**Hand-over after the visit: roof hatch window for motorhomes and camper vans**

The customer builds motorhomes and wants a hinged, see-through roof window over the bed. It must give light, air, shade and insect protection, with lighting built in. Volume is 20,000 a year.

**Fit**
- Cut-out 702 x 502 mm, corners up to R50; roofs 25 to 60 mm thick. One product for all of them; only fixings may differ.
- Free roof field 950 x 750 mm, lid shut or open, between rails and solar panels.
- At most 110 mm above the roof when shut, and 40 mm below the ceiling.
- Clear opening at least 550 x 350 mm.
- At most 9.5 kg, as it is lifted onto the roof by hand.

**Use**
- Opens at least 50 degrees and stays there by itself in calm weather.
- Also holds at 15 to 25 degrees in gusts of 15 m/s, and locks ajar with a gap of at least 10 mm.
- Worked from below, standing or kneeling on the bed; hand force at most 60 N, opening and closing.
- Anything a hand can grip takes 100 N.
- Blackout and insect protection in any share the user likes, left at any place.
- Light from all sides of the opening, one switch, 12 V, at most 6 W.

**Environment**
- Sun, rain, -20 to 70 °C. Dry and shut at 130 km/h, the motorway limit.
- No condensation dripping on the bed on a cold night.

**Cost**
- Factory cost aim 120 euros, complete with fixings.

**Our side**
We are a maker of vehicle and boat fittings. Between our own shop and regular suppliers we can get sheet metal, die casting, machining, glass, textiles, plastics moulding and forming, rubber, wire and tube work, extrusions, electronics, painting and plating.

The designer's answer:

## What the brief asks of the structure

Three loads set the sizes.

- **Wind at 130 km/h, shut.** 0.5 x 1.2 x 36² = 780 Pa. On a lid of 0.83 x 0.63 m, with a suction coefficient of 1, that lifts 410 N. Less 34 N of weight, plus about 90 N from the squeezed seal (an estimate), 466 N pulls at the lid's middle, 324 mm from the hinge. Two latches 408 mm from the hinge take 466 x 324 / 408 / 2 = 185 N each.
- **Gust of 15 m/s, part open.** 135 Pa x 0.52 m² = 70 N.
- **A hand.** 100 N on any grip.

The lid weighs about 3.5 kg, by estimate.

## A lid that is out of reach when open

At 60 degrees the free edge stands about 560 mm above the hinges, so the user needs something that comes down to the hand. I hang a U-shaped push bar from the lid. It reaches 233 mm, to about 95 mm above the roof's outer face. Whether a kneeling user gets hold of it there is to be tried over the customer's bed. Shut, it snaps into clips under the lid.

| Way to move and hold the lid | Result |
|---|---|
| Spindle and crank | Holds anywhere, but gearbox and drive work against the cost aim |
| Bar and two 15 N gas springs | Lift by themselves only above about 50 degrees, and with 10 N of friction in each not at all |
| Bar and two 30 N gas springs | Take over at about 30 degrees, but with 10 N of friction in each, pulling shut takes (15.7 - 3.5 Nm) / 0.14 m = 87 N |
| Bar and two 60 N gas springs | With the same friction, pulling shut takes (27.4 - 3.5 Nm) / 0.14 m = 171 N |

I take 15 N, as the stronger ones make closing too heavy. At 60 degrees the springs act 196 mm from the hinge: 2 x 15 x 0.196 = 5.9 Nm against about 3.5 Nm of weight. Their own end stop ends the opening.

The same bar props the lid at 20 degrees, in two hooks on the frame. The gust gives 70 x 324 / 287 = 79 N along the bar, about 40 N a hook. The hooks' mouths lie square to the bar, so neither weight nor lift pulls it out. A separate stay would add parts for the same job.

For airing, each latch handle has two slots, 15 mm apart. The lower one leaves about 16 mm between seal and lid at the far edge.

## Skins, hinge and seal

One skin would collect condensation, so I bond two: 3 mm outside, 2 mm inside, with air between. Both are acrylic, which stands sun and forms well. Polycarbonate is tougher, but scratches more easily and needs a coat against sunlight. The price of acrylic is that a hard knock in frost can crack it.

No screw passes the skins. Hinge leaves and fixing pads are ASA, which bonds to acrylic.

The hinge axis lies 6.5 mm above the roof and 8.5 mm below the skirt's rim, so the rim rises as the lid opens. The lid's shoulder then swings 36 mm behind the axis.

The seal stands in a groove on the frame's upstand, 67 mm above the roof. The shut lid lays its lip over by 4.5 mm.

## One frame for roofs of 25 to 60 mm

| Way to clamp | Result |
|---|---|
| Screw the visible inner frame against the ceiling | Ten screws at an assumed 500 N load a thin visible moulding with 5 kN |
| Loose clamp plates | The screw pulls 6.2 mm inside the cut edge; 3.1 Nm tips each plate |
| Blocks with a guided tower | The tower takes the tipping; the inner frame only hangs from the blocks |

I take the third. The tower stands 55 mm deep in its pocket on a 25 mm roof and 20 mm deep on a 60 mm one. Screws of 55, 70 and 80 mm cover the range. A sleeve on the liner slides behind the outer frame's well and still laps it by 5 mm on the thickest roof, so the cut edge stays hidden.

## Screens and lamps within 32 mm

Spring rollers pull back and need a latch at every position. Pleated screens stay where friction leaves them. Blind and net come from opposite ends, and magnets join their pull bars, so any share is possible. Parked, each pleat pack is 27 mm deep and 16 mm high.

The stack is a 2.5 mm face, 20 mm guides and a 3 mm liner flange. On the long sides the clamp blocks, 7.5 mm deep, sit in reliefs of that flange. That makes 32 mm below the ceiling.

Four LED boards, one a side, hang in parallel on one switch.

## Materials and processes at 20,000 a year

| Pieces | Material | Process and what it asks |
|---|---|---|
| Outer frame, inner frame, liner | ASA | Injection moulding: even walls, draft, ribs; slides core the outer frame's pin holes |
| Both skins | Acrylic | Vacuum forming: sloping sides, round edges, flat lands for bonding |
| Hinge leaves, pads | ASA | Injection moulding; a side core between the leaf's fingers, pads cored out |
| Brackets, handles, clamp blocks | PA6-GF30 | Injection moulding, side cores |
| Buttons, bar clips, hooks, sliders | Acetal | Injection moulding, lead-ins |
| Seal | EPDM | Moulded as an endless loop |
| Push bar | 6061-T6 tube, 12 x 2 mm | Bent soft on one 32 mm radius, aged, drilled, powder coated |
| Guides, pull bars | 6063-T6 | Extruded, sawn, drilled, anodised |
| Pins | Stainless 304 | Cold headed |
| Button and cord springs | Stainless 304 | Coiled |
| Lenses | Polycarbonate | Injection moulding |
| LED boards | FR4 | Parts on one side, coated against dew |
| Screens | Polyester cloth and mesh | Cut, holed, pleated hot |

Forming the skins from sheet serves the cost aim: it needs only a simple tool, where moulding a lid this size needs a very large one.

Bought: gas springs, screws, clips and caps, washers, magnets, eyelets, pile strip, cord, wire, switch, terminal and cable clip.

## Order of assembly

1. Press the seal into the outer frame and screw on the hooks.
2. Bond skins, hinge leaves and pads. Screw on brackets and bar clips, then fit handles and push bar.
3. Pin the lid to the frame, then the gas springs.
4. Fit lamps, wiring, screens and liner to the inner frame.
5. On the vehicle, bed the outer frame in sealant, screw up the clamp blocks, then screw the inner frame to them.

## Check against the brief

| Target | Verdict |
|---|---|
| Cut-out 702 x 502 mm | Met: the collar is 698.4 x 498.4 mm at its widest, and its R48 corners pass R50 |
| Roofs 25 to 60 mm | Met by geometry; clamping to be tested |
| Roof field 950 x 750 mm | Met: 829 x 648 mm shut, 829 x 678 mm with the swing |
| 110 mm above, 40 mm below | Met: 97 and 32 mm |
| Clear opening 550 x 350 mm | Met: 616 x 390 mm between keepers and parked pull bars |
| 9.5 kg | About 8.5 kg by estimate; to be weighed |
| Opens 50 degrees, stays | Met: 60 degrees |
| 15 to 25 degrees in gusts | Angle met, 20 degrees; hooks to be tested |
| Ajar, 10 mm | Met at the far edge: about 16 mm |
| 60 N to open | About 37 N at the bar's pivots, as the springs press the shut lid down and are first pushed in against their friction: (34 x 324 + 2 x 25 x 38) / 348; to be tested |
| 60 N to close | Met by estimate, straight down and with 10 N of friction in each spring: (2 x 25 x 0.196 - 3.5) / 0.14 = 45 N. Pressing the lid onto its seal at the end takes a little more: ((90 - 34) x 324 - 2 x 5 x 38) / 348 = 51 N. The springs' 5.9 Nm still holds the open lid's 3.5 Nm; the friction of so weak a spring is to be measured |
| 100 N on grips | Met at the push bar by estimate at room temperature, even when a hand pushes one end of it against its stop. The bar stands its 160 MPa, and one bracket's saddle takes 100 x 233 / 16 = 1460 N, of which 1150 N bends it across the 16 mm between the fork's cheeks. Its notched part alone, 8.7 mm high and 7.2 mm thick on average, sees 1150 x 16 / 4 / (8.7 x 7.2² / 6) = 61 MPa, and damp glass-filled nylon stands about 110. At 70 °C it stands clearly less, so the hot saddle isn't shown to hold: its strength there is to be worked out and tested. The saddles are 11 mm thick for this; at 6 mm the bar's groove would break through their lower edge. Handles, the screens' pull bars and bonds to be tested |
| Dry and shut at 130 km/h | To be tested, with 185 N on each latch |
| -20 to 70 °C, condensation | To be tested |
| Screens in any share | Met by layout; light and insects at the edges to be tested |
| 12 V, 6 W, one switch | Met at 12 V: about 4 W; the draw at charging voltage is to be tested |
| 120 euros | Not costed, so pieces, fixings and labour are to be priced before release; formed skins, a bent-tube bar that is also the prop, and one frame for all roofs serve it |

Trade-offs I accept:

- Closing is easier with the bar slanted toward the user, an estimated 33 N at 10 degrees. Springs this weak lift less of the way: with 10 N of friction in each they give 2 x 5 x 0.196 = 2.0 Nm against the open lid's 3.5 Nm, so the hand must carry it all the way up.
- The lid must not stand fully open in wind.
- At 130 km/h I estimate 1 mm of seal squeeze left, so there is no reserve for higher speeds; how far the lid bulges at the seal is still to be calculated.
- On a 60 mm roof the clamp foot needs a friction of about 0.1 to stay put, and the cut-out wants a timber lining. The customer has yet to be asked whether such roofs have one.
- The frames are large, thin mouldings; flatness is to be measured on the first shots.
- The brackets' saddles are thick enough to hide voids; first shots are to be sawn through there.

design.py (build123d, millimetres) builds the pieces and their assembly, and ends with product, the parts list, where each made piece names the folder of its shop programs. Its other words: bodies: what moves as one, the first standing still; joins: how the copies of a body hold; joints: a tree, each at 0 in the pose drawn; after: joints that move first; holds_by: the pair that keeps a setting, or hand, or load; stops: copies that meet at the end of a range; loops: pins that close a linkage; springs: their two ends; cables: drawn only; order: each copy with the way it comes from, and how far; show: about six seconds of the product at work; stands: false if it is held, hung or bolted down; mounted: what a wall, door or bench holds; slings: cloth or cord fast to two bodies; bends: pressed aside as the other moves; yearly: how many are made in a year; spec: the ratings, loads, sizes and flows of such a product. Part 1 of 2:

FILE: design.py
"""Roof hatch 700 x 500 with a double acrylic dome, push bar, gas springs, pleated screens and four LED lamps."""

from math import asin, atan2, cos, degrees, dist, radians, sin, sqrt, tan

from build123d import *


# Both frames run round one set of corner centres. A size "_A" is the half length of such a ring; its half width is 100 less.
# Heights are from the inner frame's face, with the dome shut.
CORNER_X, CORNER_Y = 310, 210
NARROWER = CORNER_X - CORNER_Y
WALL, RIB, DRAFT = 2.5, 1.8, 0.6
PIN_D, PIN_HOLE, PIN_SHOULDER, PIN_HEAD_H, PIN_END = 6, 6.3, 2, 2.5, 2.5
ECLIP_GROOVE, ECLIP_D, ECLIP_T, END_PLAY = 5, 11, 0.7, 0.2  # DIN 6799 5
PILOT = {2.2: 1.7, 2.9: 2.3, 3.5: 2.8, 4.2: 3.3}  # for ISO 7049 tapping screws
CLEAR = {2.9: 3.2, 3.5: 4, 4.2: 4.6}

# Outer frame
FRAME_A, CEILING, ROOF, LEDGE, UPSTAND = 390, 32, 52, 88, 119
WELL_A, RISER_A, UPSTAND_A = 320, 346, 358.5
COLLAR_A, COLLAR_R, COLLAR_T = 349.2, 48, 3.1  # passes a cut-out of 702 x 502 with corners to R50
SKIRT_TOP, SKIRT_A, DECK = 94, 378.5, 58
SEALANT_RIB_A, BED = 376, 3.5  # the channel for the roof sealant, under the deck
FACET_W, FACET_FLOOR, FACET_PITCH_X, FACET_PITCH_Y = 40, DECK + 1, 85, 75
DRAIN_XS, DRAIN_W = (143, 298), 8
GROOVE_A, GROOVE_FLOOR, SEAL_W, SEAL_H, SEAL_BARB = 351.5, 115.5, 6.5, 13, 0.65
KEEPER_R, KEEPER_OUT, KEEPER_T = 20, 12, 4
CLAMP_A, CLAMP_X, CLAMP_Y, CLAMP_SEAT, CLAMP_BOSS = 344.8, 268, 147, 54, 8.6  # the screws pull close to the cut edge
UNDER_LEDGE = LEDGE - WALL

# Hinges
HINGE_Y, HINGE_Z, HINGE_PITCH, OPEN = -314, 58.5, 255, 60
KNUCKLE_R, LUG_W, LUG_PITCH, CHEEK, FINGER_W = 6.5, 10, 21, 3, 9.8
LEAF_W, LEAF_T, LEAF_TOP_Y, LEAF_GROOVE = 48, 4, -256.5, 2.4
HINGE_PIN_D, HINGE_HOLE, HINGE_GRIP = 5, 5.2, 2 * LUG_PITCH + LUG_W
CAP_D, CAP_H, CAP_DEPTH = 11.5, 4.6, 3.2

# Dome. Outlines of the outer skin's inside: half length, front, back, corner radius, height
SKIN, PANE = 3, 2
RIM, LAND = 67, 126
SKIRT = [(411, -303, 323.5, 95, RIM), (377, -272, 279, 62, LAND)]
SHOULDER_R, SKIRT_LEAN = 24, 31
# The crown starts inboard of the pads, so that both skins are bonded behind them: half length, corner radius, height
CROWN = [(310, 34, LAND), (280, 50, LAND + 7), (215, 60, LAND + 16), (140, 35, LAND + 20)]
PANE_A, PANE_R = 355.5, 48
BEADS = [(334, 36, 4, 32), (321, 28, 4, 27)]  # half length, corner radius, depth, and how far each gives way to the landings
BEAD_SLOPE, BEAD_R = 45, 3
LANDING_Y, LANDING_L = 36, 160
BREATHER_X, BREATHER_Y, BREATHER_D = 285, -200, 2
PAD_X, PAD_YS, PAD_W, PAD_L, PAD_H, PAD_SCREWS = 325, (6, 80), 26, 56, 9, 40

# Bracket, handle and button, about the handle's axis and the bracket's top face
HANDLE_X, HANDLE_Y, BRACKET_TOP = 285, 94, LAND - PANE - PAD_H
PLATE, BRACKET_RIM, SCREW_SEAT = 3, 8, 2.3
RAIL_IN, RAIL_OUT, RAIL_END, HOUSING_IN, HOUSING_L = 25, 55.5, -137, -6, 55
RING_R, RING_IN, SPINDLE_D, SPINDLE_L, SPINDLE_CORE = 15, 11, 12, 30, 12
PLAY, TURN = 0.2, 90
HUB_R, HANDLE_TOP, GRIP_L, GRIP_D, GRIP_TIP_D = 10.5, -BRACKET_RIM - 0.3, 52, 17, 13
NOSE_L, NOSE_W, PRONG, SLOT, AIRING = 32, 16, 4, KEEPER_T + 0.6, 15
KEEPER_UNDER = LEDGE - KEEPER_T - BRACKET_TOP
HANDLE_FOOT = KEEPER_UNDER - AIRING - PRONG
STOP_W = 5.5
BUTTON_W, BUTTON_H, BUTTON_L, BUTTON_BACK, BUTTON_TRAVEL, SNOUT_L = 9, 8.2, 11, 10.9, 3.5, 18
TOOTH_W, TOOTH_T, TOOTH_H = 7, 2.3, 4
BUTTON_Z = HANDLE_TOP - BUTTON_H / 2
COIL_D, COIL_WIRE, COIL_FREE = 5, 0.5, 17
COIL_L = BUTTON_TRAVEL + BUTTON_L - 2
WASHER_D, WASHER_HOLE, WASHER_T = 15, 5.3, 1  # ISO 7093 M5

# Push bar: the right half of its centre line, as stowed
BAR_D, BAR_WALL, BAR_BEND, BAR_TAIL, BAR_SWING, BAR_HANGS = 12, 2, 32, 7, 128, 23
BAR_X, BAR_Y, BAR_Z = 302, 34, 98
BAR_CORNERS = [(BAR_X, -36, BAR_Z), (256, -80, 96), (249, -196, 62), (140, -196, 62), (58, -151, 76)]
BAR_CHEEK = BAR_X + BAR_D / 2 + 0.5 + CHEEK - HANDLE_X
BAR_GRIP = BAR_CHEEK - HOUSING_IN
END_WALL, SADDLE_T, SADDLE_H = 4, 11, 30  # the saddle takes 100 N at one end of the bar
CLIP_T, CLIP_W, CLIP_MOUTH, CLIP_Y, CLIP_TAB = 1.6, 16, 10.4, -13, 12.5
CLIP_R = BAR_D / 2  # the lips close behind the bar and rest unbent, so that they do not creep
CLIP_TOP = CLIP_R + CLIP_T + 0.5
PROP = 20  # the dome's angle with the bar in the catches
CATCH_X, CATCH_Z, CATCH_W, CATCH_SEAT, CATCH_SCREW_Y, CATCH_SCREWS = 177, 103.5, 30, 102, 229, 18
CATCH_R, CATCH_MOUTH = BAR_D / 2 + PLAY, BAR_D - PLAY

# Gas springs, and the forks that take their eyes
STRUT_X, STRUT_FOOT, STRUT_HEAD = 332, (-121, 98), (82, 99)
STRUT_TUBE, STRUT_ROD, STRUT_STROKE, STRUT_BODY, STRUT_END, EYE_D, EYE_T, EYE_HOLE = 15, 6, 130, 160, 16, 12, 6, 6.1
STRUT_GUIDE, PISTON = 12, 6
FORK_GAP, FORK_R = EYE_T + 1, 8
FORK_GRIP = FORK_GAP + 2 * CHEEK

# Clamp blocks
BLOCK_W, BLOCK_L, BLOCK_H, BLOCK_SEAT, BLOCK_BOSS = 38, 53, 7.5, 4, 12.5
TOWER_X, TOWER_L, TOWER_H, LEG_W, TOWER_PLAY = -5.8, 13.8, 53, 14.2, 0.2  # two tubular legs, inboard of the screw
BLOCK_BACK = TOWER_L / 2 - TOWER_X
POCKET_T, POCKET_MOUTH, POCKET_DRAFT = 4, 24.8, 0.5  # the tower is still 20 deep in its pocket on a roof of 60

# Inner frame
FACE_A, FACE_RISE, OPENING_X, OPENING_Y, OPENING_R = 368, 7, 308, 215, 8  # the stowed screens lie outside the push bar's swing
RIB_A, RIB_PITCH, RIB_TOP, BLOCK_BAY, POST_A, POST_D = 351.5, 48, 30, 56, 373, 8
VENTS, VENT_PITCH, VENT_W, VENT_A, VENT_TOP = 74, 8, 3.5, 381, 8
FIXING_A, FIXING_OUT = 374, 0.5  # the screws stand outward in their slots, as clamping draws the blocks inward
LAMP_A, LAMP_W, LAMP_DEPTH, LAMP_SCREWS, LAMP_WIRES = 355, 18, 9, 288, 264
BOARD_L, BOARD_W, BOARD_T, WIRE_PITCH = 300, 12, 1.6, 4.2
LENS_L, LENS_T, LENS_SEAT, SPIGOT_D = BOARD_L + 4, 2, 3, 5.5
BOARD_HOLE, BOARD_SLIDE = SPIGOT_D + 0.3, 2  # one hole is a slot, as the frame grows and shrinks more than the board
GATE_NOTCH_L, GATE_NOTCH = 10, 0.7  # room for the stub of the lens's gate, whichever way round it goes in
SWITCH_AT, SWITCH_SINK, SWITCH_HOLE, SWITCH_DEPTH, SWITCH_TAB = (347.5, 238), 3.5, 15, 12, 7
TERMINAL_AT, TERMINAL_PITCH, TERMINAL_L = (364, 213, 12), 8, 16.5
P_CLIP_AT, P_CLIP_D, P_CLIP_W, P_CLIP_T, P_CLIP_REACH = (355.5, 192, 11.5), 6, 10, 1, 8.5  # grips a sheathed cable of 2 x 1.5 mm2
LANE_A, LEAD_D, LEAD_Z, LEAD_GRIPS = 348, 1.5, 17, 320

# Screens
GUIDE_X, GUIDE_W, GUIDE_H, PROFILE_T, FIN_W, FIN_T, GUIDE_SCREWS = 310, 16, 20, 1.2, 12, 1.6, 340
PILE_T, PILE_W, PILE_PRESSED = 5, 15, 0.5  # gives 2 a side when the frame shrinks in frost
PILE_X = GUIDE_X + GUIDE_W - PROFILE_T - PILE_T
SCREEN_Z = WALL + GUIDE_H / 2
GUIDE_SCREW_X = GUIDE_X + GUIDE_W + 7
PULL_L, PULL_W, PULL_H, PULL_LIP = 596, 20, 15, 4.5
PULL_TRAVEL = 2 * (OPENING_Y - PULL_W)
SHOE_L, PLUG_L, SHOE_WALL = PILE_X + PILE_PRESSED - PULL_L / 2, 10, 1.5
CLOTH_L, CLOTH_T, PLEAT_H, PLEATS, FOLD_R = 638, 0.3, 16, 31, 0.3
PLEAT_PITCH = 2 * FOLD_R + CLOTH_T
SCREEN_END = OPENING_Y + (PLEATS - 1) * PLEAT_PITCH + CLOTH_T
CORD_D, CORD_X, CORD_HOLE, CORD_SLIT, MAGNET_X, MAGNET_D, MAGNET_T = 0.8, 200, 2, 1.2, 275, 10, 3
CORD_END_X = PILE_X - CORD_D / 2
EYELET_D, EYELET_RIM, EYELET_L, EYELET_BORE = 4, 5.4, 3.5, 1.5
PEG_A, PEG_D, TENSION_D, TENSION_WIRE, TENSION_FREE, TENSION_L = 378.5, 3, 5, 0.5, 17, 31

# Liner
LINER_A, LINER_Z, LINER_T, LINER_ROOT, LINER_TOP = WELL_A + 3, WALL + GUIDE_H, 3, 3.8, 77  # still laps the well by 5 on a roof of 60
LINER_SCREW_X, LINER_SCREWS, EAR_W = 342, 380, 12
RELIEF_L, RELIEF_W, RELIEF_DEPTH = 30, BLOCK_W + 16, 1.2  # in the flange, under each clamp block and its pocket

UP = (Align.CENTER, Align.CENTER, Align.MIN)
DOWN = (Align.CENTER, Align.CENTER, Align.MAX)
BOTH = (-1, 1)
HINGE_XS = [k * HINGE_PITCH for k in (-1, 0, 1)]


def lid(angle=OPEN):
    """Takes the shut dome to that opening."""
    return Pos(0, HINGE_Y, HINGE_Z) * Rot(angle, 0, 0) * Pos(0, -HINGE_Y, -HINGE_Z)


def spot(place, *point):
    return (place * Pos(*point)).position


STRUT_WAY = spot(lid(), 0, *STRUT_HEAD) - Vector(0, *STRUT_FOOT)
STRUT_L = STRUT_WAY.length  # fully out, the springs end the opening
BAR_REACH = dist((BAR_Y, BAR_Z), BAR_CORNERS[2][1:])
PROP_PIVOT = spot(lid(PROP), 0, BAR_Y, BAR_Z)
PROP_SLOPE = degrees(asin((PROP_PIVOT.Z - CATCH_Z) / BAR_REACH))
CATCH_Y = PROP_PIVOT.Y + BAR_REACH * cos(radians(PROP_SLOPE))
BAR_PROPS = 180 - PROP - PROP_SLOPE - degrees(asin((BAR_Z - BAR_CORNERS[2][2]) / BAR_REACH))  # the bar's swing into the catches


def around(a, xs, ys):
    """Places on the ring a, at xs along the long sides and ys along the short ones; their x points outward."""
    return [Rot(0, 0, t) * Pos(a - NARROWER, x) for t in (-90, 90) for x in xs] + [Rot(0, 0, t) * Pos(a, y) for t in (0, 180) for y in ys]


def row(count, pitch):
    return [(k - (count - 1) / 2) * pitch for k in range(count)]


CLAMPS = around(CLAMP_A, row(3, CLAMP_X), row(2, 2 * CLAMP_Y))
LAMPS = [place * Rot(0, 0, 90) for place in around(LAMP_A, [0], [0])]  # front, back, right, left
BAYS = around(0, row(7, FACET_PITCH_X), row(6, FACET_PITCH_Y))
FACETS = [place for k, place in enumerate(BAYS) if k not in (0, 3, 6)] + [  # none behind the hinges
    Pos(sx * CORNER_X, sy * CORNER_Y) * Rot(0, 0, degrees(atan2(sy, sx))) * Pos(-CORNER_X, 0) for sx in BOTH for sy in BOTH]


def ring(section):
    """A section of (half length, height) points, swept round the hatch."""
    with BuildSketch() as path:
        RectangleRounded(2 * FRAME_A, 2 * (FRAME_A - NARROWER), FRAME_A - CORNER_X)
    with BuildPart() as part:
        with BuildSketch(Plane.XZ):
            Polygon(*section, align=None)
        sweep(path=path.wire())
    return part.part


def post(d, z0, z1, x=0, y=0, draft=DRAFT):
    """A round boss or hole, d across at z0, drafted toward z1."""
    h = abs(z1 - z0)
    with BuildPart(Plane((x, y, z0), z_dir=(0, 0, z1 - z0))) as part:
        if draft:
            Cone(d / 2, d / 2 - h * tan(radians(draft)), h, align=UP)
        else:
            Cylinder(d / 2, h, align=UP)
    return part.part


def block(length, width, z0, z1, x=0, y=0, r=0, draft=DRAFT):
    """A rib, pad or pocket, of these sizes at z0, drafted toward z1."""
    with BuildPart() as part:
        with BuildSketch(Plane((x, y, z0), x_dir=(1, 0, 0), z_dir=(0, 0, z1 - z0))):
            RectangleRounded(length, width, r) if r else Rectangle(length, width)
        extrude(amount=abs(z1 - z0), taper=draft)
    return part.part


def rod(d, x0, x1, y=0, z=0):
    """A cylinder along x."""
    with BuildPart(Plane((x0, y, z), z_dir=(x1 - x0, 0, 0))) as part:
        Cylinder(d / 2, abs(x1 - x0), align=UP)
    return part.part


def cheek(x, y, root, axis, thick=CHEEK, r=FORK_R):
    """An ear that stands from the height root and is rounded about a pin along x."""
    way = 1 if axis > root else -1
    with BuildPart() as part:
        add(block(thick + 0.2, 2 * r + 2, root, axis + way * (r + 1), x, y))
        with BuildSketch(Plane.YZ.offset(x)):
            with BuildLine():
                Polyline((y - r, axis), (y - r - 0.8, root), (y + r + 0.8, root), (y + r, axis))
                ThreePointArc((y + r, axis), (y, axis + way * r), (y - r, axis))
            make_face()
        extrude(amount=thick, both=True, mode=Mode.INTERSECT)
    return part.part


def facet(grow):
    """The pocket that makes one facet of the frame's skirt, grown by a wall."""
    with BuildPart() as part:
        for back, narrow, z in ((8, 4, FACET_FLOOR - grow), (3, 3, FACET_FLOOR + 8 - grow / 2), (1.5, 0, SKIRT_TOP + 1)):
            with BuildSketch(Plane.XY.offset(z)):
                with Locations((UPSTAND_A + back - grow, 0)):
                    Rectangle(40, FACET_W - narrow + 2 * grow, align=(Align.MIN, Align.CENTER))
        loft(ruled=True)
    return part.part


def lug():
    """A hinge lug about its pin: two cheeks under a rounded roof. The cheeks run on over the deck into the skirt."""
    reach = NARROWER - FRAME_A - HINGE_Y + 2
    with BuildPart() as part:
        add(block(LUG_W + 0.2, reach + KNUCKLE_R, -KNUCKLE_R, KNUCKLE_R, y=(reach - KNUCKLE_R) / 2))
        fillet(part.edges().group_by(Axis.Z)[-1].sort_by(Axis.Y)[0], KNUCKLE_R - 0.5)
        add(block(LUG_W - 2 * CHEEK, reach - 1, -KNUCKLE_R, KNUCKLE_R - 3.2, y=(reach - KNUCKLE_R) / 2 - 1), mode=Mode.SUBTRACT)
        add([block(WALL, 16, DECK - 1 - HINGE_Z, KNUCKLE_R, x, reach + 7) for x in row(2, LUG_W - CHEEK)])
    return part.part


def tower_pocket():
    """Guides a clamp block, about the boss for its screw. The collar is its outer wall; the other three reach down past the block's foot.
    Four lands in its corners have no draft, so that the play is the same on every roof"""
    length, width = TOWER_L + TOWER_PLAY, BLOCK_W + 2 * PLAY
    with BuildPart() as part:
        add(block(length + POCKET_T + WALL, width + 2 * POCKET_T, UNDER_LEDGE, POCKET_MOUTH, TOWER_X - (POCKET_T - WALL) / 2, draft=POCKET_DRAFT))
        add(block(2 * length, width, UNDER_LEDGE, POCKET_MOUTH, TOWER_X + length / 2, draft=-POCKET_DRAFT), mode=Mode.SUBTRACT)
        add([block(1, 5, UNDER_LEDGE, z, TOWER_X + x, y, draft=0) for x, z in zip(row(2, length + 1), (POCKET_MOUTH, CEILING)) for y in row(2, BLOCK_W - 3)])
        add([post(CLAMP_BOSS, UNDER_LEDGE, CLAMP_SEAT), block(length + 2, RIB + 0.3, UNDER_LEDGE, CLAMP_SEAT + 2, TOWER_X)])
        add(block(COLLAR_T, CLAMP_BOSS - 0.2, UNDER_LEDGE, CLAMP_SEAT, COLLAR_T / 2))  # joins the boss fully to the collar
    return part.part

def make_outer_frame():
    under_groove, knee = GROOVE_FLOOR - WALL, DECK + 2
    groove_in, groove_out = GROOVE_A - SEAL_W / 2, GROOVE_A + SEAL_W / 2
    with BuildPart() as skirt:  # the walls behind the facets, and webs that stand on the roof and tie the collar to the skirt
        add([place * facet(WALL) for place in FACETS])
        add([place * block(40, RIB + 0.7, GROOVE_FLOOR, ROOF, COLLAR_A + 15) for place in BAYS])
        add(ring([(COLLAR_A - 1.5, ROOF), (COLLAR_A - 1.5, under_groove + 1), (UPSTAND_A - 1.2, under_groove + 1), (UPSTAND_A - 0.8, SKIRT_TOP),
                  (SEALANT_RIB_A + 0.3, knee), (SEALANT_RIB_A + 0.3, ROOF)]), mode=Mode.INTERSECT)
    with BuildPart() as part:
        add(ring([
            (WELL_A + 0.6, CEILING), (WELL_A, LEDGE), (RISER_A, LEDGE), (RISER_A + 0.4, UPSTAND),  # well, ledge and riser
            (groove_in - 0.1, UPSTAND), (groove_in, GROOVE_FLOOR), (groove_out, GROOVE_FLOOR), (groove_out + 0.1, UPSTAND),  # seal groove
            (UPSTAND_A - 1, UPSTAND), (UPSTAND_A, UPSTAND - 4), (UPSTAND_A + 0.5, SKIRT_TOP), (SKIRT_A, DECK + 0.5),  # upstand and skirt
            (FRAME_A - 2.2, DECK), (FRAME_A - 0.4, DECK - 2), (FRAME_A, ROOF), (FRAME_A - WALL, ROOF),  # deck and lip
            (FRAME_A - WALL - 0.4, ROOF + BED), (SEALANT_RIB_A + 1.3, ROOF + BED), (SEALANT_RIB_A + 1, ROOF), (SEALANT_RIB_A - 1, ROOF),  # sealant channel
            (SEALANT_RIB_A - 1.3, knee), (UPSTAND_A - 2.1, SKIRT_TOP - 0.5), (UPSTAND_A - WALL, under_groove),
            (COLLAR_A + 0.5, under_groove), (COLLAR_A + 0.2, UNDER_LEDGE), (WELL_A + 3, UNDER_LEDGE), (WELL_A + 2.4, CEILING)]))
        outside, inside = [block(2 * (COLLAR_A - t), 2 * (COLLAR_A - t - NARROWER), UNDER_LEDGE, CEILING, r=COLLAR_R - t, draft=draft) for t, draft in ((0, DRAFT), (COLLAR_T, -DRAFT))]
        add([outside - inside, skirt.part] + [place * tower_pocket() for place in CLAMPS])
        # Pilots for the clamp screws, and grooves in the collar that lead up to them
        add([place * (post(PILOT[4.2], CLAMP_SEAT, UNDER_LEDGE, draft=0) + post(CLEAR[4.2] + 0.5, CEILING, CLAMP_SEAT)) for place in CLAMPS], mode=Mode.SUBTRACT)
        add([Pos(x + dx, HINGE_Y, HINGE_Z) * lug() for x in HINGE_XS for dx in row(3, LUG_PITCH)])
        add([place * facet(0) for place in FACETS], mode=Mode.SUBTRACT)
        add([block(DRAIN_W, 6, UPSTAND + 1, GROOVE_FLOOR, s * x, groove_out - NARROWER + 2.5, draft=5) for s in BOTH for x in DRAIN_XS], mode=Mode.SUBTRACT)
        # Ribs under the keepers, stepped over the liner
        for start, foot in ((WELL_A + 2, LINER_TOP + 1.5), (LINER_A + 5, ROOF)):
            add([block(COLLAR_A - 1.5 - start, RIB + 0.3, UNDER_LEDGE, foot, s * (COLLAR_A - 1.5 + start) / 2, HANDLE_Y + y) for s in BOTH for y in row(2, KEEPER_R)])
        # Keepers and spring forks on the short sides
        keeper = post(2 * KEEPER_R, LEDGE, LEDGE - KEEPER_T, WELL_A - KEEPER_OUT + KEEPER_R, draft=1) & block(2 * WELL_A + 2, 50, LEDGE, CEILING, draft=0)
        add([Pos(0, HANDLE_Y) * Rot(0, 0, t) * keeper for t in (0, 180)])
        add([cheek(s * STRUT_X + dx, STRUT_FOOT[0], LEDGE, STRUT_FOOT[1]) for s in BOTH for dx in row(2, FORK_GAP + CHEEK)])
        # Seats for the bar catches
        seats = [s * CATCH_X + dx for s in BOTH for dx in row(2, CATCH_SCREWS)]
        add([post(7, LEDGE, CATCH_SEAT, x, CATCH_SCREW_Y) + block(RIB + 0.3, RISER_A - WELL_A, LEDGE, CATCH_SEAT, x, (RISER_A + WELL_A) / 2 + 1 - NARROWER) for x in seats])
        add([post(PILOT[2.9], CATCH_SEAT, LEDGE + 1, x, CATCH_SCREW_Y, draft=0) for x in seats], mode=Mode.SUBTRACT)
        # Cored holes for the pins of the hinges and the gas springs
        add([rod(HINGE_HOLE, x - HINGE_GRIP, x + HINGE_GRIP, HINGE_Y, HINGE_Z) for x in HINGE_XS], mode=Mode.SUBTRACT)
        add([rod(PIN_HOLE, s * STRUT_X - 8, s * STRUT_X + 8, *STRUT_FOOT) for s in BOTH], mode=Mode.SUBTRACT)
    return part.part


def make_seal():
    """A barbed foot and a lip that leans inward, drawn free. The shut dome lays it over by 4.5, with about 90 N in all."""
    side, barb, foot = SEAL_W / 2 - 0.2, SEAL_W / 2 + SEAL_BARB, UPSTAND - GROOVE_FLOOR
    half = [(side, 0), (barb, 1.9), (barb, 2.2), (side, 2.4)]
    lip = [(side, foot + 0.8), (-3.7, SEAL_H), (-4.5, SEAL_H - 0.7), (0.9, foot + 0.4), (0.5, foot), (-side, foot)]
    return ring([(GROOVE_A + a, z) for a, z in half + lip + [(-a, z) for a, z in half[::-1]]])


def dome(grow):
    """The room under the outer skin, grown by its thickness."""
    side = grow / cos(radians(SKIRT_LEAN))
    with BuildPart() as crown:
        for a, r, z in CROWN:
            with BuildSketch(Plane.XY.offset(z + grow)):
                RectangleRounded(2 * a, 2 * (a - NARROWER), r)
        loft()
    with BuildPart() as part:
        for (a, front, back, r, z), out, rise in zip(SKIRT, (side, side - grow / 2), (0, grow)):
            with BuildSketch(Plane.XY.offset(z + rise)):
                with Locations((0, (front + back) / 2)):
                    RectangleRounded(2 * (a + out), back - front + 2 * out, r + out)
        loft(ruled=True)
        fillet(part.faces().sort_by(Axis.Z)[-1].edges(), SHOULDER_R + grow)
        add(crown.part)
    return part.part


def make_outer_skin():
    with BuildPart() as part:
        add(dome(SKIN))
        add(dome(0), mode=Mode.SUBTRACT)
    return part.part


def air_gap(grow):
    """The stepped hollow of the inner skin, grown by its thickness. The steps go round the landings for the pads."""
    top = LAND
    with BuildPart() as part:
        for a, r, depth, landing in BEADS:
            with BuildSketch(Plane.XY.offset(top)):
                RectangleRounded(2 * a, 2 * (a - NARROWER), r)
                with Locations((-a, LANDING_Y), (a, LANDING_Y)):
                    Rectangle(2 * landing, LANDING_L + 4 * (LAND - top), mode=Mode.SUBTRACT)
                fillet(vertices().filter_by(lambda v: abs(v.Y) < LANDING_L), 13)
                if grow:
                    offset(amount=grow / cos(radians(BEAD_SLOPE)))
            extrude(amount=depth + grow, dir=(0, 0, -1), taper=BEAD_SLOPE)
            fillet(part.faces().sort_by(Axis.Z)[0].edges(), BEAD_R + grow)
            top -= depth
    return part.part


def make_inner_skin():
    """Two breather holes at the low edge let the air gap expand and dry."""
    with BuildPart() as part:
        add(block(2 * PANE_A, 2 * (PANE_A - NARROWER), LAND, LAND - PANE, r=PANE_R, draft=0))
        add(air_gap(PANE))
        add([air_gap(0)] + [post(BREATHER_D, LAND, LEDGE, s * BREATHER_X, BREATHER_Y, draft=0) for s in BOTH], mode=Mode.SUBTRACT)
    return part.part


LEAF_FOOT, LEAF_KNEE = [(front - HINGE_Y, z - HINGE_Z) for _, front, _, _, z in SKIRT]
LEAF_SLOPE = atan2(LEAF_KNEE[1] - LEAF_FOOT[1], LEAF_KNEE[0] - LEAF_FOOT[0])
LEAF_WAY, LEAF_OUT = Vector(cos(LEAF_SLOPE), sin(LEAF_SLOPE)), Vector(-sin(LEAF_SLOPE), cos(LEAF_SLOPE))


def leaf_line(depth):
    """Foot, knee and top of the leaf, so far under the dome's skin."""
    return [Vector(LEAF_FOOT) - LEAF_OUT * depth, Vector(LEAF_KNEE) + Vector(depth * tan(LEAF_SLOPE / 2), -depth), Vector(LEAF_TOP_Y - HINGE_Y, LEAF_KNEE[1] - depth)]


def finger_gap(bottom=-KNUCKLE_R):
    """The room for the middle lug, open downward."""
    return block(LUG_PITCH - FINGER_W - 0.2, 40, LEAF_FOOT[1] + 0.5, bottom, draft=-DRAFT)


def make_hinge_leaf():
    """About its pin. The back follows the dome's skirt and shoulder, and is bonded to them."""
    foot = Vector(LEAF_FOOT)
    reach = LUG_PITCH + FINGER_W
    with BuildPart() as part:
        with BuildSketch(Plane.YZ):
            with BuildLine():
                back, face = leaf_line(0.02), leaf_line(LEAF_T + 0.2)
                bend = FilletPolyline(back, radius=SHOULDER_R).edges().filter_by(GeomType.CIRCLE)[0]
                FilletPolyline(face, radius=SHOULDER_R - LEAF_T)
                Line(back[0], face[0])
                Line(back[-1], face[-1])
            make_face()
            with Locations(bend @ 0.5):  # the groove across its back takes spare glue
                Rectangle(LEAF_GROOVE, 1.4, rotation=degrees(LEAF_SLOPE / 2), mode=Mode.SUBTRACT)
        extrude(amount=LEAF_W / 2, both=True, taper=DRAFT)
        with BuildSketch(Plane.YZ):  # both fingers
            Circle(KNUCKLE_R - 0.5)
            Polygon((1, -5), foot - LEAF_OUT * 6 - LEAF_WAY * 3, foot - LEAF_OUT * 3 + LEAF_WAY * 8, foot - LEAF_OUT * 0.5 + LEAF_WAY * 8,
                    foot - LEAF_OUT * 0.5 - LEAF_WAY * 2, (0, 3), align=None)
        extrude(amount=reach / 2, both=True, taper=DRAFT)
        add([finger_gap()] + [Rot(0, 90 * s, 0) * post(HINGE_HOLE + 0.3, reach / 2, 0) for s in BOTH], mode=Mode.SUBTRACT)
    return part.part


def make_pin(d, grip, grooved=True):
    """A headed pin along z, from under its head; an E-clip or a push-on cap keeps it."""
    length = grip + END_PLAY + (ECLIP_T + PIN_END if grooved else CAP_DEPTH)
    with BuildPart() as part:
        Cylinder(d / 2 + PIN_SHOULDER, PIN_HEAD_H if grooved else CAP_H, align=DOWN)
        fillet(part.edges().group_by(Axis.Z)[0], 1.5)
        Cylinder(d / 2, length, align=UP)
        chamfer(part.edges().group_by(Axis.Z)[-1], 0.5)
        if grooved:
            with BuildSketch(Plane.XY.offset(grip + END_PLAY)):
                Circle(d)
                Circle(ECLIP_GROOVE / 2, mode=Mode.SUBTRACT)
            extrude(amount=ECLIP_T + 0.05, mode=Mode.SUBTRACT)
    return part.part


def make_hinge_pin():
    return make_pin(HINGE_PIN_D, HINGE_GRIP + END_PLAY, grooved=False)


def make_bar_pin():
    return make_pin(PIN_D, BAR_GRIP + END_PLAY)


def make_strut_pin():
    return make_pin(PIN_D, FORK_GRIP + END_PLAY)


def make_pad():
    """Bonded to the inner skin, so that no screw passes the dome. Its bonded face is z = 0."""
    with BuildPart() as part:
        add(block(PAD_W, PAD_L, -PAD_H, 0, r=8, draft=2))
        add(block(PAD_W - 2 * WALL, PAD_L - 2 * WALL, -PAD_H, -2, r=8 - WALL, draft=2), mode=Mode.SUBTRACT)
        for y in row(2, PAD_SCREWS):
            add([post(7.5, -1, -PAD_H, y=y), block(PAD_W - 3, RIB, -1, -PAD_H, y=y)])
            add(post(PILOT[3.5], -PAD_H, -1.2, y=y), mode=Mode.SUBTRACT)
    return part.part


BAR_AXIS = (BAR_Y - HANDLE_Y, BAR_Z - BRACKET_TOP)
STRUT_AXIS = (STRUT_HEAD[0] - HANDLE_Y, STRUT_HEAD[1] - BRACKET_TOP)
BRACKET_SCREWS = [(PAD_X - HANDLE_X, y + dy - HANDLE_Y) for y in PAD_YS for dy in row(2, PAD_SCREWS)]
CLIP_SCREW = (BAR_X - CLIP_TAB - HANDLE_X, CLIP_Y - HANDLE_Y)
CLIP_SEAT = BAR_AXIS[1] + CLIP_TOP
HOUSING_END = BAR_AXIS[0] + 11 + SADDLE_T


def make_bracket_right():
    """Carries the handle, one end of the bar and one gas spring."""
    with BuildSketch() as outline:  # the flare at its foot is straight
        Polygon((0, RING_R), (0, -RING_R), (RAIL_IN, -RING_R), (RAIL_IN, HOUSING_END), (HOUSING_IN, HOUSING_END), (HOUSING_IN, RAIL_END),
                (RAIL_OUT, RAIL_END), (RAIL_OUT, RING_R), align=None)
        fillet(outline.vertices().filter_by(lambda v: v.X != 0), 4)
        Circle(RING_R)
    under, cheeks = -PLATE, BAR_AXIS[1] - FORK_R
    bar_x, cheek_r = BAR_X - HANDLE_X, FORK_R + 3
    swung = Pos(bar_x, *BAR_AXIS) * Rot(BAR_SWING + 90, 0, 0) * post(BAR_D + 0.2, 0, HOUSING_L, draft=0)
    fork_l, end = HOUSING_END - BAR_AXIS[0] + cheek_r, HOUSING_END - 0.05
    with BuildPart() as fork:  # the bar's two cheeks run on into a saddle, which stops its swing
        add(block(BAR_D + 2 * CHEEK + 1.2, fork_l, under, -SADDLE_H, bar_x, end - fork_l / 2))
        fillet(fork.edges().group_by(Axis.Z)[0].sort_by(Axis.Y)[0], cheek_r)
        add([block(BAR_D + 0.8, fork_l, under, -SADDLE_H, bar_x, end - SADDLE_T - fork_l / 2, r=1.5, draft=-DRAFT), swung], mode=Mode.SUBTRACT)
    with BuildPart() as part:
        extrude(outline.sketch, amount=BRACKET_RIM, dir=(0, 0, -1), taper=DRAFT)
        with BuildSketch(Plane.XY.offset(-BRACKET_RIM)):
            add(offset(outline.sketch, -WALL, mode=Mode.PRIVATE))
        extrude(amount=BRACKET_RIM - PLATE, taper=DRAFT, mode=Mode.SUBTRACT)
        # Lock ring with a notch for the button at each end of the turn, spindle, and two stop ribs
        add(post(2 * RING_R - 1, under, -BRACKET_RIM) - post(2 * RING_IN + 0.1, -BRACKET_RIM, under))
        add([Rot(0, 0, t) * block(2 * TOOTH_T, TOOTH_W + 4 * PLAY, -BRACKET_RIM, under, -BUTTON_BACK, draft=0) for t in (0, -TURN)], mode=Mode.SUBTRACT)
        add(post(SPINDLE_D, under, -SPINDLE_L))
        beside = (STOP_W + WALL) / 2 + 0.02
        add([block(RING_IN, WALL, under, -BRACKET_RIM, RING_IN - 4, beside), block(WALL, RING_IN, under, -BRACKET_RIM, -beside, 4 - RING_IN)])
        add([post(7, 0, -SPINDLE_CORE), post(PILOT[4.2], -SPINDLE_L, -SPINDLE_CORE, draft=0.5)], mode=Mode.SUBTRACT)
        # Housing of the bar's pivot, and the gas spring's fork
        add(block(CHEEK - 0.1, HOUSING_L, under, cheeks - 3, HOUSING_IN + CHEEK / 2, HOUSING_END - HOUSING_L / 2 - 2))
        add([fork.part, block(BAR_D + CHEEK, END_WALL, under, cheeks - 1, HOUSING_IN + 1 + (BAR_D + CHEEK) / 2, end - END_WALL / 2)])
        add([cheek(STRUT_X - HANDLE_X + dx, STRUT_AXIS[0], under, STRUT_AXIS[1]) for dx in row(2, FORK_GAP + CHEEK)])
        add([rod(PIN_HOLE, HOUSING_IN - 1, BAR_CHEEK + 1, *BAR_AXIS), rod(PIN_HOLE, RAIL_IN + 5, RAIL_OUT + 1, *STRUT_AXIS)], mode=Mode.SUBTRACT)
        # Seat of the bar clip
        add([post(7, under, CLIP_SEAT, *CLIP_SCREW), block(26, WALL, under, CLIP_SEAT, HOUSING_IN + 14, CLIP_SCREW[1])])
        add([post(PILOT[2.9], CLIP_SEAT, 0, *CLIP_SCREW, draft=0)] + [post(CLEAR[3.5], 0, under, *at, draft=0) + post(7.4, under, -SCREW_SEAT, *at) for at in BRACKET_SCREWS], mode=Mode.SUBTRACT)
    return part.part


def make_bracket_left():
    return mirror(make_bracket_right(), Plane.YZ)


def prong(top, bottom, lead_top, lead_bottom):
    """One tine of the handle's nose, with lead-ins on the side that meets the keeper first."""
    half, grow = NOSE_W / 2, (WELL_A - KEEPER_OUT - HANDLE_X) * tan(radians(DRAFT))
    with BuildPart() as part:
        with BuildSketch(Plane.YZ):
            Polygon((-half, bottom - grow), (1, bottom - grow), (half, bottom + lead_bottom), (half, top - lead_top), (0, top + grow), (-half, top + grow), align=None)
        extrude(amount=NOSE_L, taper=DRAFT)
    return part.part


def make_handle_right():
    """Drawn latched. The upper slot holds the dome shut, the lower one ajar."""
    upper, lower, grip_z = KEEPER_UNDER + SLOT, KEEPER_UNDER - AIRING, HANDLE_FOOT + GRIP_D / 2
    channel = BUTTON_BACK - BUTTON_TRAVEL
    with BuildPart() as part:
        with BuildSketch(Plane.XZ):
            Polygon((0, HANDLE_TOP), (0, HANDLE_FOOT), (HUB_R - 1, HANDLE_FOOT), (HUB_R, HANDLE_FOOT + 1), (HUB_R, HANDLE_TOP - 4),
                    (RING_R - 0.5, HANDLE_TOP - 2), (RING_R - 0.5, HANDLE_TOP), align=None)
        revolve(axis=Axis.Z)
        with BuildSketch(Plane.XY.offset(grip_z)):  # grip
            with BuildLine():
                Polyline((0, -GRIP_L), (0, 0), (GRIP_D / 2 - 0.3, 0), (GRIP_TIP_D / 2, GRIP_TIP_D / 2 - GRIP_L))
                RadiusArc((GRIP_TIP_D / 2, GRIP_TIP_D / 2 - GRIP_L), (0, -GRIP_L), GRIP_TIP_D / 2)
            make_face()
        revolve(axis=Axis((0, 0, grip_z), (0, 1, 0)))
        add(Plane.YZ * block(GRIP_L - HUB_R - 5, 7, GRIP_D / 2, -4, -(GRIP_L + HUB_R) / 2 + 1, grip_z, r=3, draft=2), mode=Mode.SUBTRACT)
        add([prong(upper + PRONG - 0.5, upper, 0.2, 1), prong(KEEPER_UNDER, lower + SLOT, 3, 1.5), prong(lower, HANDLE_FOOT + 0.3, 1.5, 0.2)])
        add(Plane.YZ * block(3.5, upper - lower + 2, 0, WELL_A - KEEPER_OUT - HANDLE_X - 2, -2, (upper + lower) / 2))  # web behind the slots
        add(Plane.YZ * block(8, 4, NOSE_L, HUB_R + 1, -1.2, (KEEPER_UNDER + lower + SLOT) / 2 - 0.3, r=1), mode=Mode.SUBTRACT)
        add(Plane.YZ * block(BUTTON_W + 5, BUTTON_H + 2.5, 0, -SNOUT_L, 0, BUTTON_Z - 1.25, r=1.5))  # the button's guide
        add(block(SNOUT_L, BUTTON_W + 2 * PLAY, HANDLE_TOP, HANDLE_TOP - BUTTON_H - 0.05, -channel - SNOUT_L / 2 + 0.04), mode=Mode.SUBTRACT)
        add(block(3.8, STOP_W, HANDLE_TOP, -PLATE - 1, SPINDLE_D / 2 + 2.4))  # runs between the bracket's stop ribs
        add([post(SPINDLE_D + 1.5 * PLAY, HANDLE_TOP, HANDLE_FOOT), post(WASHER_D + 1.2, HANDLE_FOOT, -SPINDLE_L + 0.05)], mode=Mode.SUBTRACT)
    return part.part


def make_handle_left():
    return mirror(make_handle_right(), Plane.YZ)


def make_button():
    """Along z from its open end; y is toward the dome. The tooth stands in a notch of the lock ring until the button is pressed."""
    with BuildPart() as part:
        add(block(BUTTON_W, BUTTON_H, 0, BUTTON_L, r=1.5))
        fillet(part.edges().group_by(Axis.Z)[-1], 1)
        add(block(TOOTH_W, TOOTH_H + 1, 0, TOOTH_T, y=(BUTTON_H + TOOTH_H - 1) / 2, draft=0))
        add(post(COIL_D + 0.8, 0, COIL_L - BUTTON_TRAVEL), mode=Mode.SUBTRACT)
    return part.part


def make_button_spring():
    return make_disc(COIL_D, COIL_L, COIL_D - 2 * COIL_WIRE)


def bar_points():
    """The bar's centre line, about its pivot."""
    half = [Vector(p) - Vector(0, BAR_Y, BAR_Z) for p in [(BAR_X, BAR_Y + BAR_TAIL, BAR_Z), *BAR_CORNERS]]
    return half + [Vector(-p.X, p.Y, p.Z) for p in half[::-1]]


def make_push_bar():
    points = bar_points()
    with BuildPart() as part:
        with BuildLine():
            last = points[0]
            for a, b, c in zip(points, points[1:], points[2:]):
                u, v = (b - a).normalized(), (c - b).normalized()
                cut = BAR_BEND * tan(radians(u.get_angle(v)) / 2)
                Line(last, b - u * cut)
                last = TangentArc(b - u * cut, b + v * cut, tangent=u) @ 1
            Line(last, points[-1])
        with BuildSketch(Plane(points[0], z_dir=(0, -1, 0))):
            Circle(BAR_D / 2)
            Circle(BAR_D / 2 - BAR_WALL, mode=Mode.SUBTRACT)
        sweep()
        add(rod(PIN_HOLE, -BAR_X - BAR_D, BAR_X + BAR_D), mode=Mode.SUBTRACT)
    return part.part

def jaws(turn, r, mouth, thick):
    """The section of a C that snaps over the bar, with flared lips. Its mouth faces -y, turned by that angle."""
    half, out = mouth / 2, r + thick
    neck = sqrt(r**2 - half**2)
    with BuildSketch() as section:
        Circle(out)
        for s in BOTH:
            Polygon(*[(s * (half - 1), -neck), (s * (half + 1), -neck - 4), (s * (half + 1 + thick), -neck - 3.5), (s * (half + thick), -neck)][::s], align=None)
        Circle(r, mode=Mode.SUBTRACT)
        Polygon((half, 0), (-half, 0), (-half, -neck - 0.5), (-half - 1.4, -neck - 4.5), (-half - 1.4, -2 * out),
                (half + 1.4, -2 * out), (half + 1.4, -neck - 4.5), (half, -neck - 0.5), align=None, mode=Mode.SUBTRACT)
    return Rot(0, 0, turn) * section.sketch


def make_bar_clip():
    """About the bar, which lies along y."""
    with BuildPart() as part:
        with BuildSketch(Plane.XZ):
            add(jaws(0, CLIP_R, CLIP_MOUTH, CLIP_T))
            with Locations((2, CLIP_TOP)):
                Rectangle(CLIP_TAB + 6, CLIP_T, align=(Align.MAX, Align.MAX))
        extrude(amount=CLIP_W / 2, both=True, taper=DRAFT)
        add(post(CLEAR[2.9], CLIP_TOP, CLIP_R, -CLIP_TAB, draft=0), mode=Mode.SUBTRACT)
    return part.part


def make_bar_catch():
    """A hook about the bar, which lies along x and drops in from above. Its mouth is square to the propped bar, so that it takes both weight and lift."""
    seat, screws = CATCH_SEAT - CATCH_Z, CATCH_SCREW_Y - CATCH_Y
    with BuildPart() as part:
        with BuildSketch(Plane.YZ):
            add(jaws(180 - PROP_SLOPE, CATCH_R, CATCH_MOUTH, PLATE))
            with Locations((CATCH_R + 2, seat + PLATE / 2)):
                Rectangle(screws - CATCH_R + 6, PLATE + CATCH_SCREWS * tan(radians(DRAFT)), align=(Align.MIN, Align.CENTER))
        extrude(amount=CATCH_W / 2, both=True, taper=DRAFT)
        add([post(CLEAR[2.9], seat - 1, seat + PLATE + 1, x, screws, draft=0) for x in row(2, CATCH_SCREWS)], mode=Mode.SUBTRACT)
    return part.part


def make_clamp_block():
    """About its screw; the foot points along x and bears on the ceiling. The tower slides in its pocket on rails, and its legs pass the screw's boss."""
    middle, fixing, legs = BLOCK_L / 2 - BLOCK_BACK, FIXING_A + FIXING_OUT - CLAMP_A, row(2, BLOCK_W - LEG_W)
    with BuildPart() as part:
        add(block(BLOCK_L, BLOCK_W, -BLOCK_H, 0, middle, r=4))
        add(block(BLOCK_L - 2 * PLATE, BLOCK_W - 2 * PLATE, -BLOCK_H, -PLATE, middle, r=2), mode=Mode.SUBTRACT)
        add([block(BLOCK_L - 3, PLATE + 0.3, -1, -BLOCK_H, middle, y) for y in row(2, BLOCK_W - 2 * LEG_W + PLATE)])
        add([block(TOWER_L, LEG_W, -BLOCK_H, TOWER_H, TOWER_X, y) for y in legs] + [block(12, 12, -1, -BLOCK_SEAT), post(7.5, -1, -BLOCK_BOSS, fixing)])
        add([block(TOWER_L, WALL, 0, TOWER_H, TOWER_X, y, draft=0) for y in row(2, BLOCK_W - 4)])
        add([block(TOWER_L - 2 * PLATE, LEG_W - 2 * PLATE, -BLOCK_H, TOWER_H, TOWER_X, y) for y in legs] + [post(CLEAR[4.2], 0, -BLOCK_SEAT, draft=0)], mode=Mode.SUBTRACT)
        # Pilot for the inner frame's screw; its funnel draws the block into line
        add([post(PILOT[3.5], -BLOCK_BOSS, -1.2, fixing, draft=0), post(5.6, -BLOCK_BOSS, 1.6 - BLOCK_BOSS, fixing, draft=45)], mode=Mode.SUBTRACT)
    return part.part


FIXINGS = [place * Pos(FIXING_A - CLAMP_A, 0) for place in CLAMPS]
FIXING_SEAT = CEILING - BLOCK_BOSS - WALL
GUIDE_BOSSES = [(s * GUIDE_SCREW_X, y) for s in BOTH for y in row(2, GUIDE_SCREWS)]
LINER_BOSSES = [(s * LINER_SCREW_X, y) for s in BOTH for y in row(2, LINER_SCREWS)]
PEGS = around(PEG_A, row(2, 2 * CORD_X), [])


def vents():
    """Slots along both long edges, which air the lamps' backs. The liner shuts them off from the well."""
    slot = block(10, VENT_W, 0, VENT_TOP, 5, draft=2)
    return [place * slot for place in around(VENT_A, row(VENTS, VENT_PITCH), [])]


def make_inner_frame():
    outside = [(FACE_A, 0), (FRAME_A - 3, FACE_RISE - 1), (FRAME_A - 0.8, FACE_RISE + 2), (FRAME_A, CEILING)]
    inside = [(FRAME_A - 2.2, CEILING), (FRAME_A - 3.2, FACE_RISE + 3), (FRAME_A - 4.5, FACE_RISE + 1.2), (FACE_A - 0.4, WALL)]
    roof, start = LAMP_DEPTH + WALL, CORNER_X + 2
    with BuildPart() as back:  # what stands on the back, trimmed to the shell
        bays = [s * CLAMP_X + x for s in BOTH for x in row(2, BLOCK_BAY)]
        add([place * block(FRAME_A - RIB_A, RIB + 0.2, 1, RIB_TOP) for place in around((FRAME_A + RIB_A) / 2, row(10, RIB_PITCH) + bays, row(6, RIB_PITCH))])
        add([place * (post(PEG_D, 1, LINER_Z, draft=0) + block(20, RIB, 1, SCREEN_Z - TENSION_D / 2)) for place in PEGS])  # for the cord springs' hooks
        posts = around(POST_A, [x for x in row(9, RIB_PITCH) if x], row(5, RIB_PITCH))
        add([place * (post(POST_D, 1, RIB_TOP - 1) - post(POST_D - 3, RIB_TOP - 1, FACE_RISE - 1)) for place in posts])
        add([place * post(13, 1, FIXING_SEAT + WALL) for place in FIXINGS])
        add(ring([(start, 1), (FACE_A, 1), (FRAME_A - 3.5, FACE_RISE), (FRAME_A - 2, FACE_RISE + 2.5), (FRAME_A - 1, CEILING), (start, CEILING)]), mode=Mode.INTERSECT)
    with BuildPart() as part:
        add(ring([(FACE_A - 10, 0), *outside, *inside, (FACE_A - 10, WALL)]))
        add(block(2 * (FACE_A - 8), 2 * (FACE_A - 8 - NARROWER), 0, WALL, r=FACE_A - 8 - CORNER_X, draft=0))
        add(block(2 * OPENING_X, 2 * OPENING_Y, 0, WALL, r=OPENING_R, draft=0), mode=Mode.SUBTRACT)
        add(back.part)
        slot = post(9, -1, FIXING_SEAT) + block(CLEAR[4.2] + 2 * FIXING_OUT, CLEAR[4.2], FIXING_SEAT, CEILING, r=2, draft=0)
        add([place * slot for place in FIXINGS], mode=Mode.SUBTRACT)
        # Lamp channels with screw bosses and wire holes
        add([place * block(LENS_L + 2 * WALL, LAMP_W + 2 * WALL - 0.5, 1, roof, r=4) for place in LAMPS])
        add([place * post(6.5, roof, roof + 8, x) for place in LAMPS for x in row(2, LAMP_SCREWS)])
        channel = block(LENS_L + 0.8, LAMP_W + 0.2, 0, LAMP_DEPTH, r=2) + block(GATE_NOTCH_L, LAMP_W + 2 * GATE_NOTCH, 0, LENS_T)
        add([place * channel for place in LAMPS], mode=Mode.SUBTRACT)
        add([place * post(d, LAMP_DEPTH, roof + 8, x, draft=0) for place in LAMPS for d, pitch in ((PILOT[2.9], LAMP_SCREWS), (9, LAMP_WIRES)) for x in row(2, pitch)], mode=Mode.SUBTRACT)
        # End walls of the screens, slit for the cords, and bosses for the guides and the liner
        add([block(2 * (GUIDE_X + GUIDE_W), WALL, WALL, WALL + GUIDE_H, y=s * (SCREEN_END + WALL / 2 - 0.1)) for s in BOTH])
        add([block(CORD_SLIT + 0.2, 6, WALL + GUIDE_H, SCREEN_Z - 1.5, sx * x, sy * (SCREEN_END + 1)) for x in (CORD_X, CORD_END_X) for sx in BOTH for sy in BOTH], mode=Mode.SUBTRACT)
        add([post(6.5, WALL, SCREEN_Z - FIN_T / 2, *at) - post(PILOT[2.9], SCREEN_Z, WALL, *at, draft=0) for at in GUIDE_BOSSES])
        add([post(6.5, WALL, LINER_Z, *at) - post(PILOT[2.9] + 0.1, LINER_Z, WALL, *at) for at in LINER_BOSSES])
        # Sunk seat of the switch, bosses of the terminal and the cable clip, and a rib against the terminal's turning
        add([post(25.5, WALL, SWITCH_SINK + 2, *SWITCH_AT), block(RIB, 12, WALL, TERMINAL_AT[2] + 3, TERMINAL_AT[0] + 8.6, TERMINAL_AT[1])])
        add([post(21.5, 0, SWITCH_SINK, *SWITCH_AT, draft=5), post(SWITCH_HOLE, SWITCH_SINK, CEILING, *SWITCH_AT, draft=0)], mode=Mode.SUBTRACT)
        add([post(6.5, WALL, z, x, y) - post(PILOT[d], z, WALL, x, y, draft=0) for d, (x, y, z) in ((2.2, TERMINAL_AT), (2.9, P_CLIP_AT))])
        # Slit posts that grip the leads beside each lamp
        grip = block(7.5, 2, WALL, LEAD_Z + 4) - block(LEAD_D - 0.2, 4, LEAD_Z + 4, LEAD_Z - 2)
        add([place * grip for place in around(LANE_A, row(2, LEAD_GRIPS), row(2, LEAD_GRIPS))])
        add(vents(), mode=Mode.SUBTRACT)
    return part.part


def make_liner():
    """Its flange roofs the guides and the stowed screens. Its sleeve slides up behind the well, so that on every roof it hides the cut edge and lets nothing past the screens."""
    top, lean = LINER_Z + LINER_T, (LINER_TOP - LINER_Z) * tan(radians(DRAFT))
    with BuildPart() as part:
        with BuildSketch(Plane.XY.offset(LINER_Z)):
            Rectangle(2 * (GUIDE_X + GUIDE_W), 2 * (SCREEN_END + WALL))
            with GridLocations(0, LINER_SCREWS, 1, 2):
                SlotCenterToCenter(2 * LINER_SCREW_X, EAR_W)
            with GridLocations(2 * CORD_X, 0, 2, 1):  # tongues cap the pegs, so that the cord springs stay hooked
                SlotCenterToCenter(2 * (PEG_A - NARROWER), 2 * PEG_D, rotation=90)
            RectangleRounded(2 * GUIDE_X, 2 * OPENING_Y, OPENING_R, mode=Mode.SUBTRACT)
            with Locations(*LINER_BOSSES):
                Circle(CLEAR[2.9] / 2, mode=Mode.SUBTRACT)
        extrude(amount=LINER_T)
        add([place * block(RELIEF_L, RELIEF_W, top, top - RELIEF_DEPTH, TOWER_X, draft=45) for place in CLAMPS], mode=Mode.SUBTRACT)
        add(ring([(LINER_A, LINER_Z), (LINER_A + lean, LINER_TOP), (LINER_A + LINER_ROOT - lean, LINER_TOP), (LINER_A + LINER_ROOT, LINER_Z)]))
    return part.part


def make_lens():
    """Two ribs keep it straight. Its spigots pass through the LED board and seat on the channel's roof; their shoulders carry the board and let it slide."""
    top = LAMP_DEPTH - BOARD_T - PLAY
    with BuildPart() as part:
        add(block(LENS_L, LAMP_W - 0.4, 0, LENS_T, r=2, draft=2))
        add([block(LENS_L - 4, 1.5, LENS_T, top - PLAY, y=y) for y in row(2, LAMP_W - 3)])
        for x in row(2, LAMP_SCREWS):
            add([post(10, LENS_T, LENS_SEAT + 2, x), post(8, LENS_SEAT + 2, top, x), post(SPIGOT_D, top, LAMP_DEPTH, x)])
            add([post(6.4, 0, LENS_SEAT, x), post(CLEAR[2.9], LENS_SEAT, LAMP_DEPTH, x, draft=0)], mode=Mode.SUBTRACT)
    return part.part


def make_led_board():
    with BuildPart() as part:
        with BuildSketch():
            Rectangle(BOARD_L, BOARD_W)
            with Locations((-LAMP_SCREWS / 2, 0)):
                Circle(BOARD_HOLE / 2, mode=Mode.SUBTRACT)
            with Locations((LAMP_SCREWS / 2, 0)):
                SlotCenterToCenter(BOARD_SLIDE, BOARD_HOLE, mode=Mode.SUBTRACT)
        extrude(amount=BOARD_T)
    return part.part


def guide_section():
    """A channel that opens toward -x, with a fin for the screws."""
    half = [(GUIDE_W + FIN_W, FIN_T / 2), (GUIDE_W, FIN_T / 2), (GUIDE_W, GUIDE_H / 2), (0, GUIDE_H / 2),
            (0, GUIDE_H / 2 - PROFILE_T), (GUIDE_W - PROFILE_T, GUIDE_H / 2 - PROFILE_T)]
    return half + [(x, -y) for x, y in half[::-1]]


GUIDE_L = 2 * SCREEN_END - 1


def make_guide():
    with BuildPart() as part:
        with BuildSketch(Plane.XZ):
            Polygon(*guide_section(), align=None)
        extrude(amount=GUIDE_L / 2, both=True)
        add([post(CLEAR[2.9], -FIN_T, FIN_T, GUIDE_SCREW_X - GUIDE_X, y, draft=0) for y in row(2, GUIDE_SCREWS)], mode=Mode.SUBTRACT)
    return part.part


def pull_section():
    """Outline and hollow. A finger goes between the two lips; the one on the cloth's side meets the frame when the screen is stowed."""
    y, z, t = PULL_W / 2, PULL_H / 2, PROFILE_T
    return [(y, z), (-y, z), (-y, -z - PULL_LIP), (1.5 - y, -z - PULL_LIP), (1.5 - y, -z), (y - 1.5, -z), (y - 1.5, -z - PULL_LIP), (y, -z - PULL_LIP)], [(y - t, z - t), (t - y, z - t), (t - y, t - z), (y - t, t - z)]


def make_pull_bar():
    outline, hollow = pull_section()
    with BuildPart() as part:
        with BuildSketch(Plane.YZ):
            Polygon(*outline, align=None)
            Polygon(*hollow, align=None, mode=Mode.SUBTRACT)
        extrude(amount=PULL_L / 2, both=True)
        with Locations(Plane.ZX.offset(PULL_W / 2)):
            with GridLocations(0, 2 * CORD_X, 1, 2):
                CounterSinkHole(EYELET_D / 2, EYELET_RIM / 2, PULL_W / 2, counter_sink_angle=90)
    return part.part
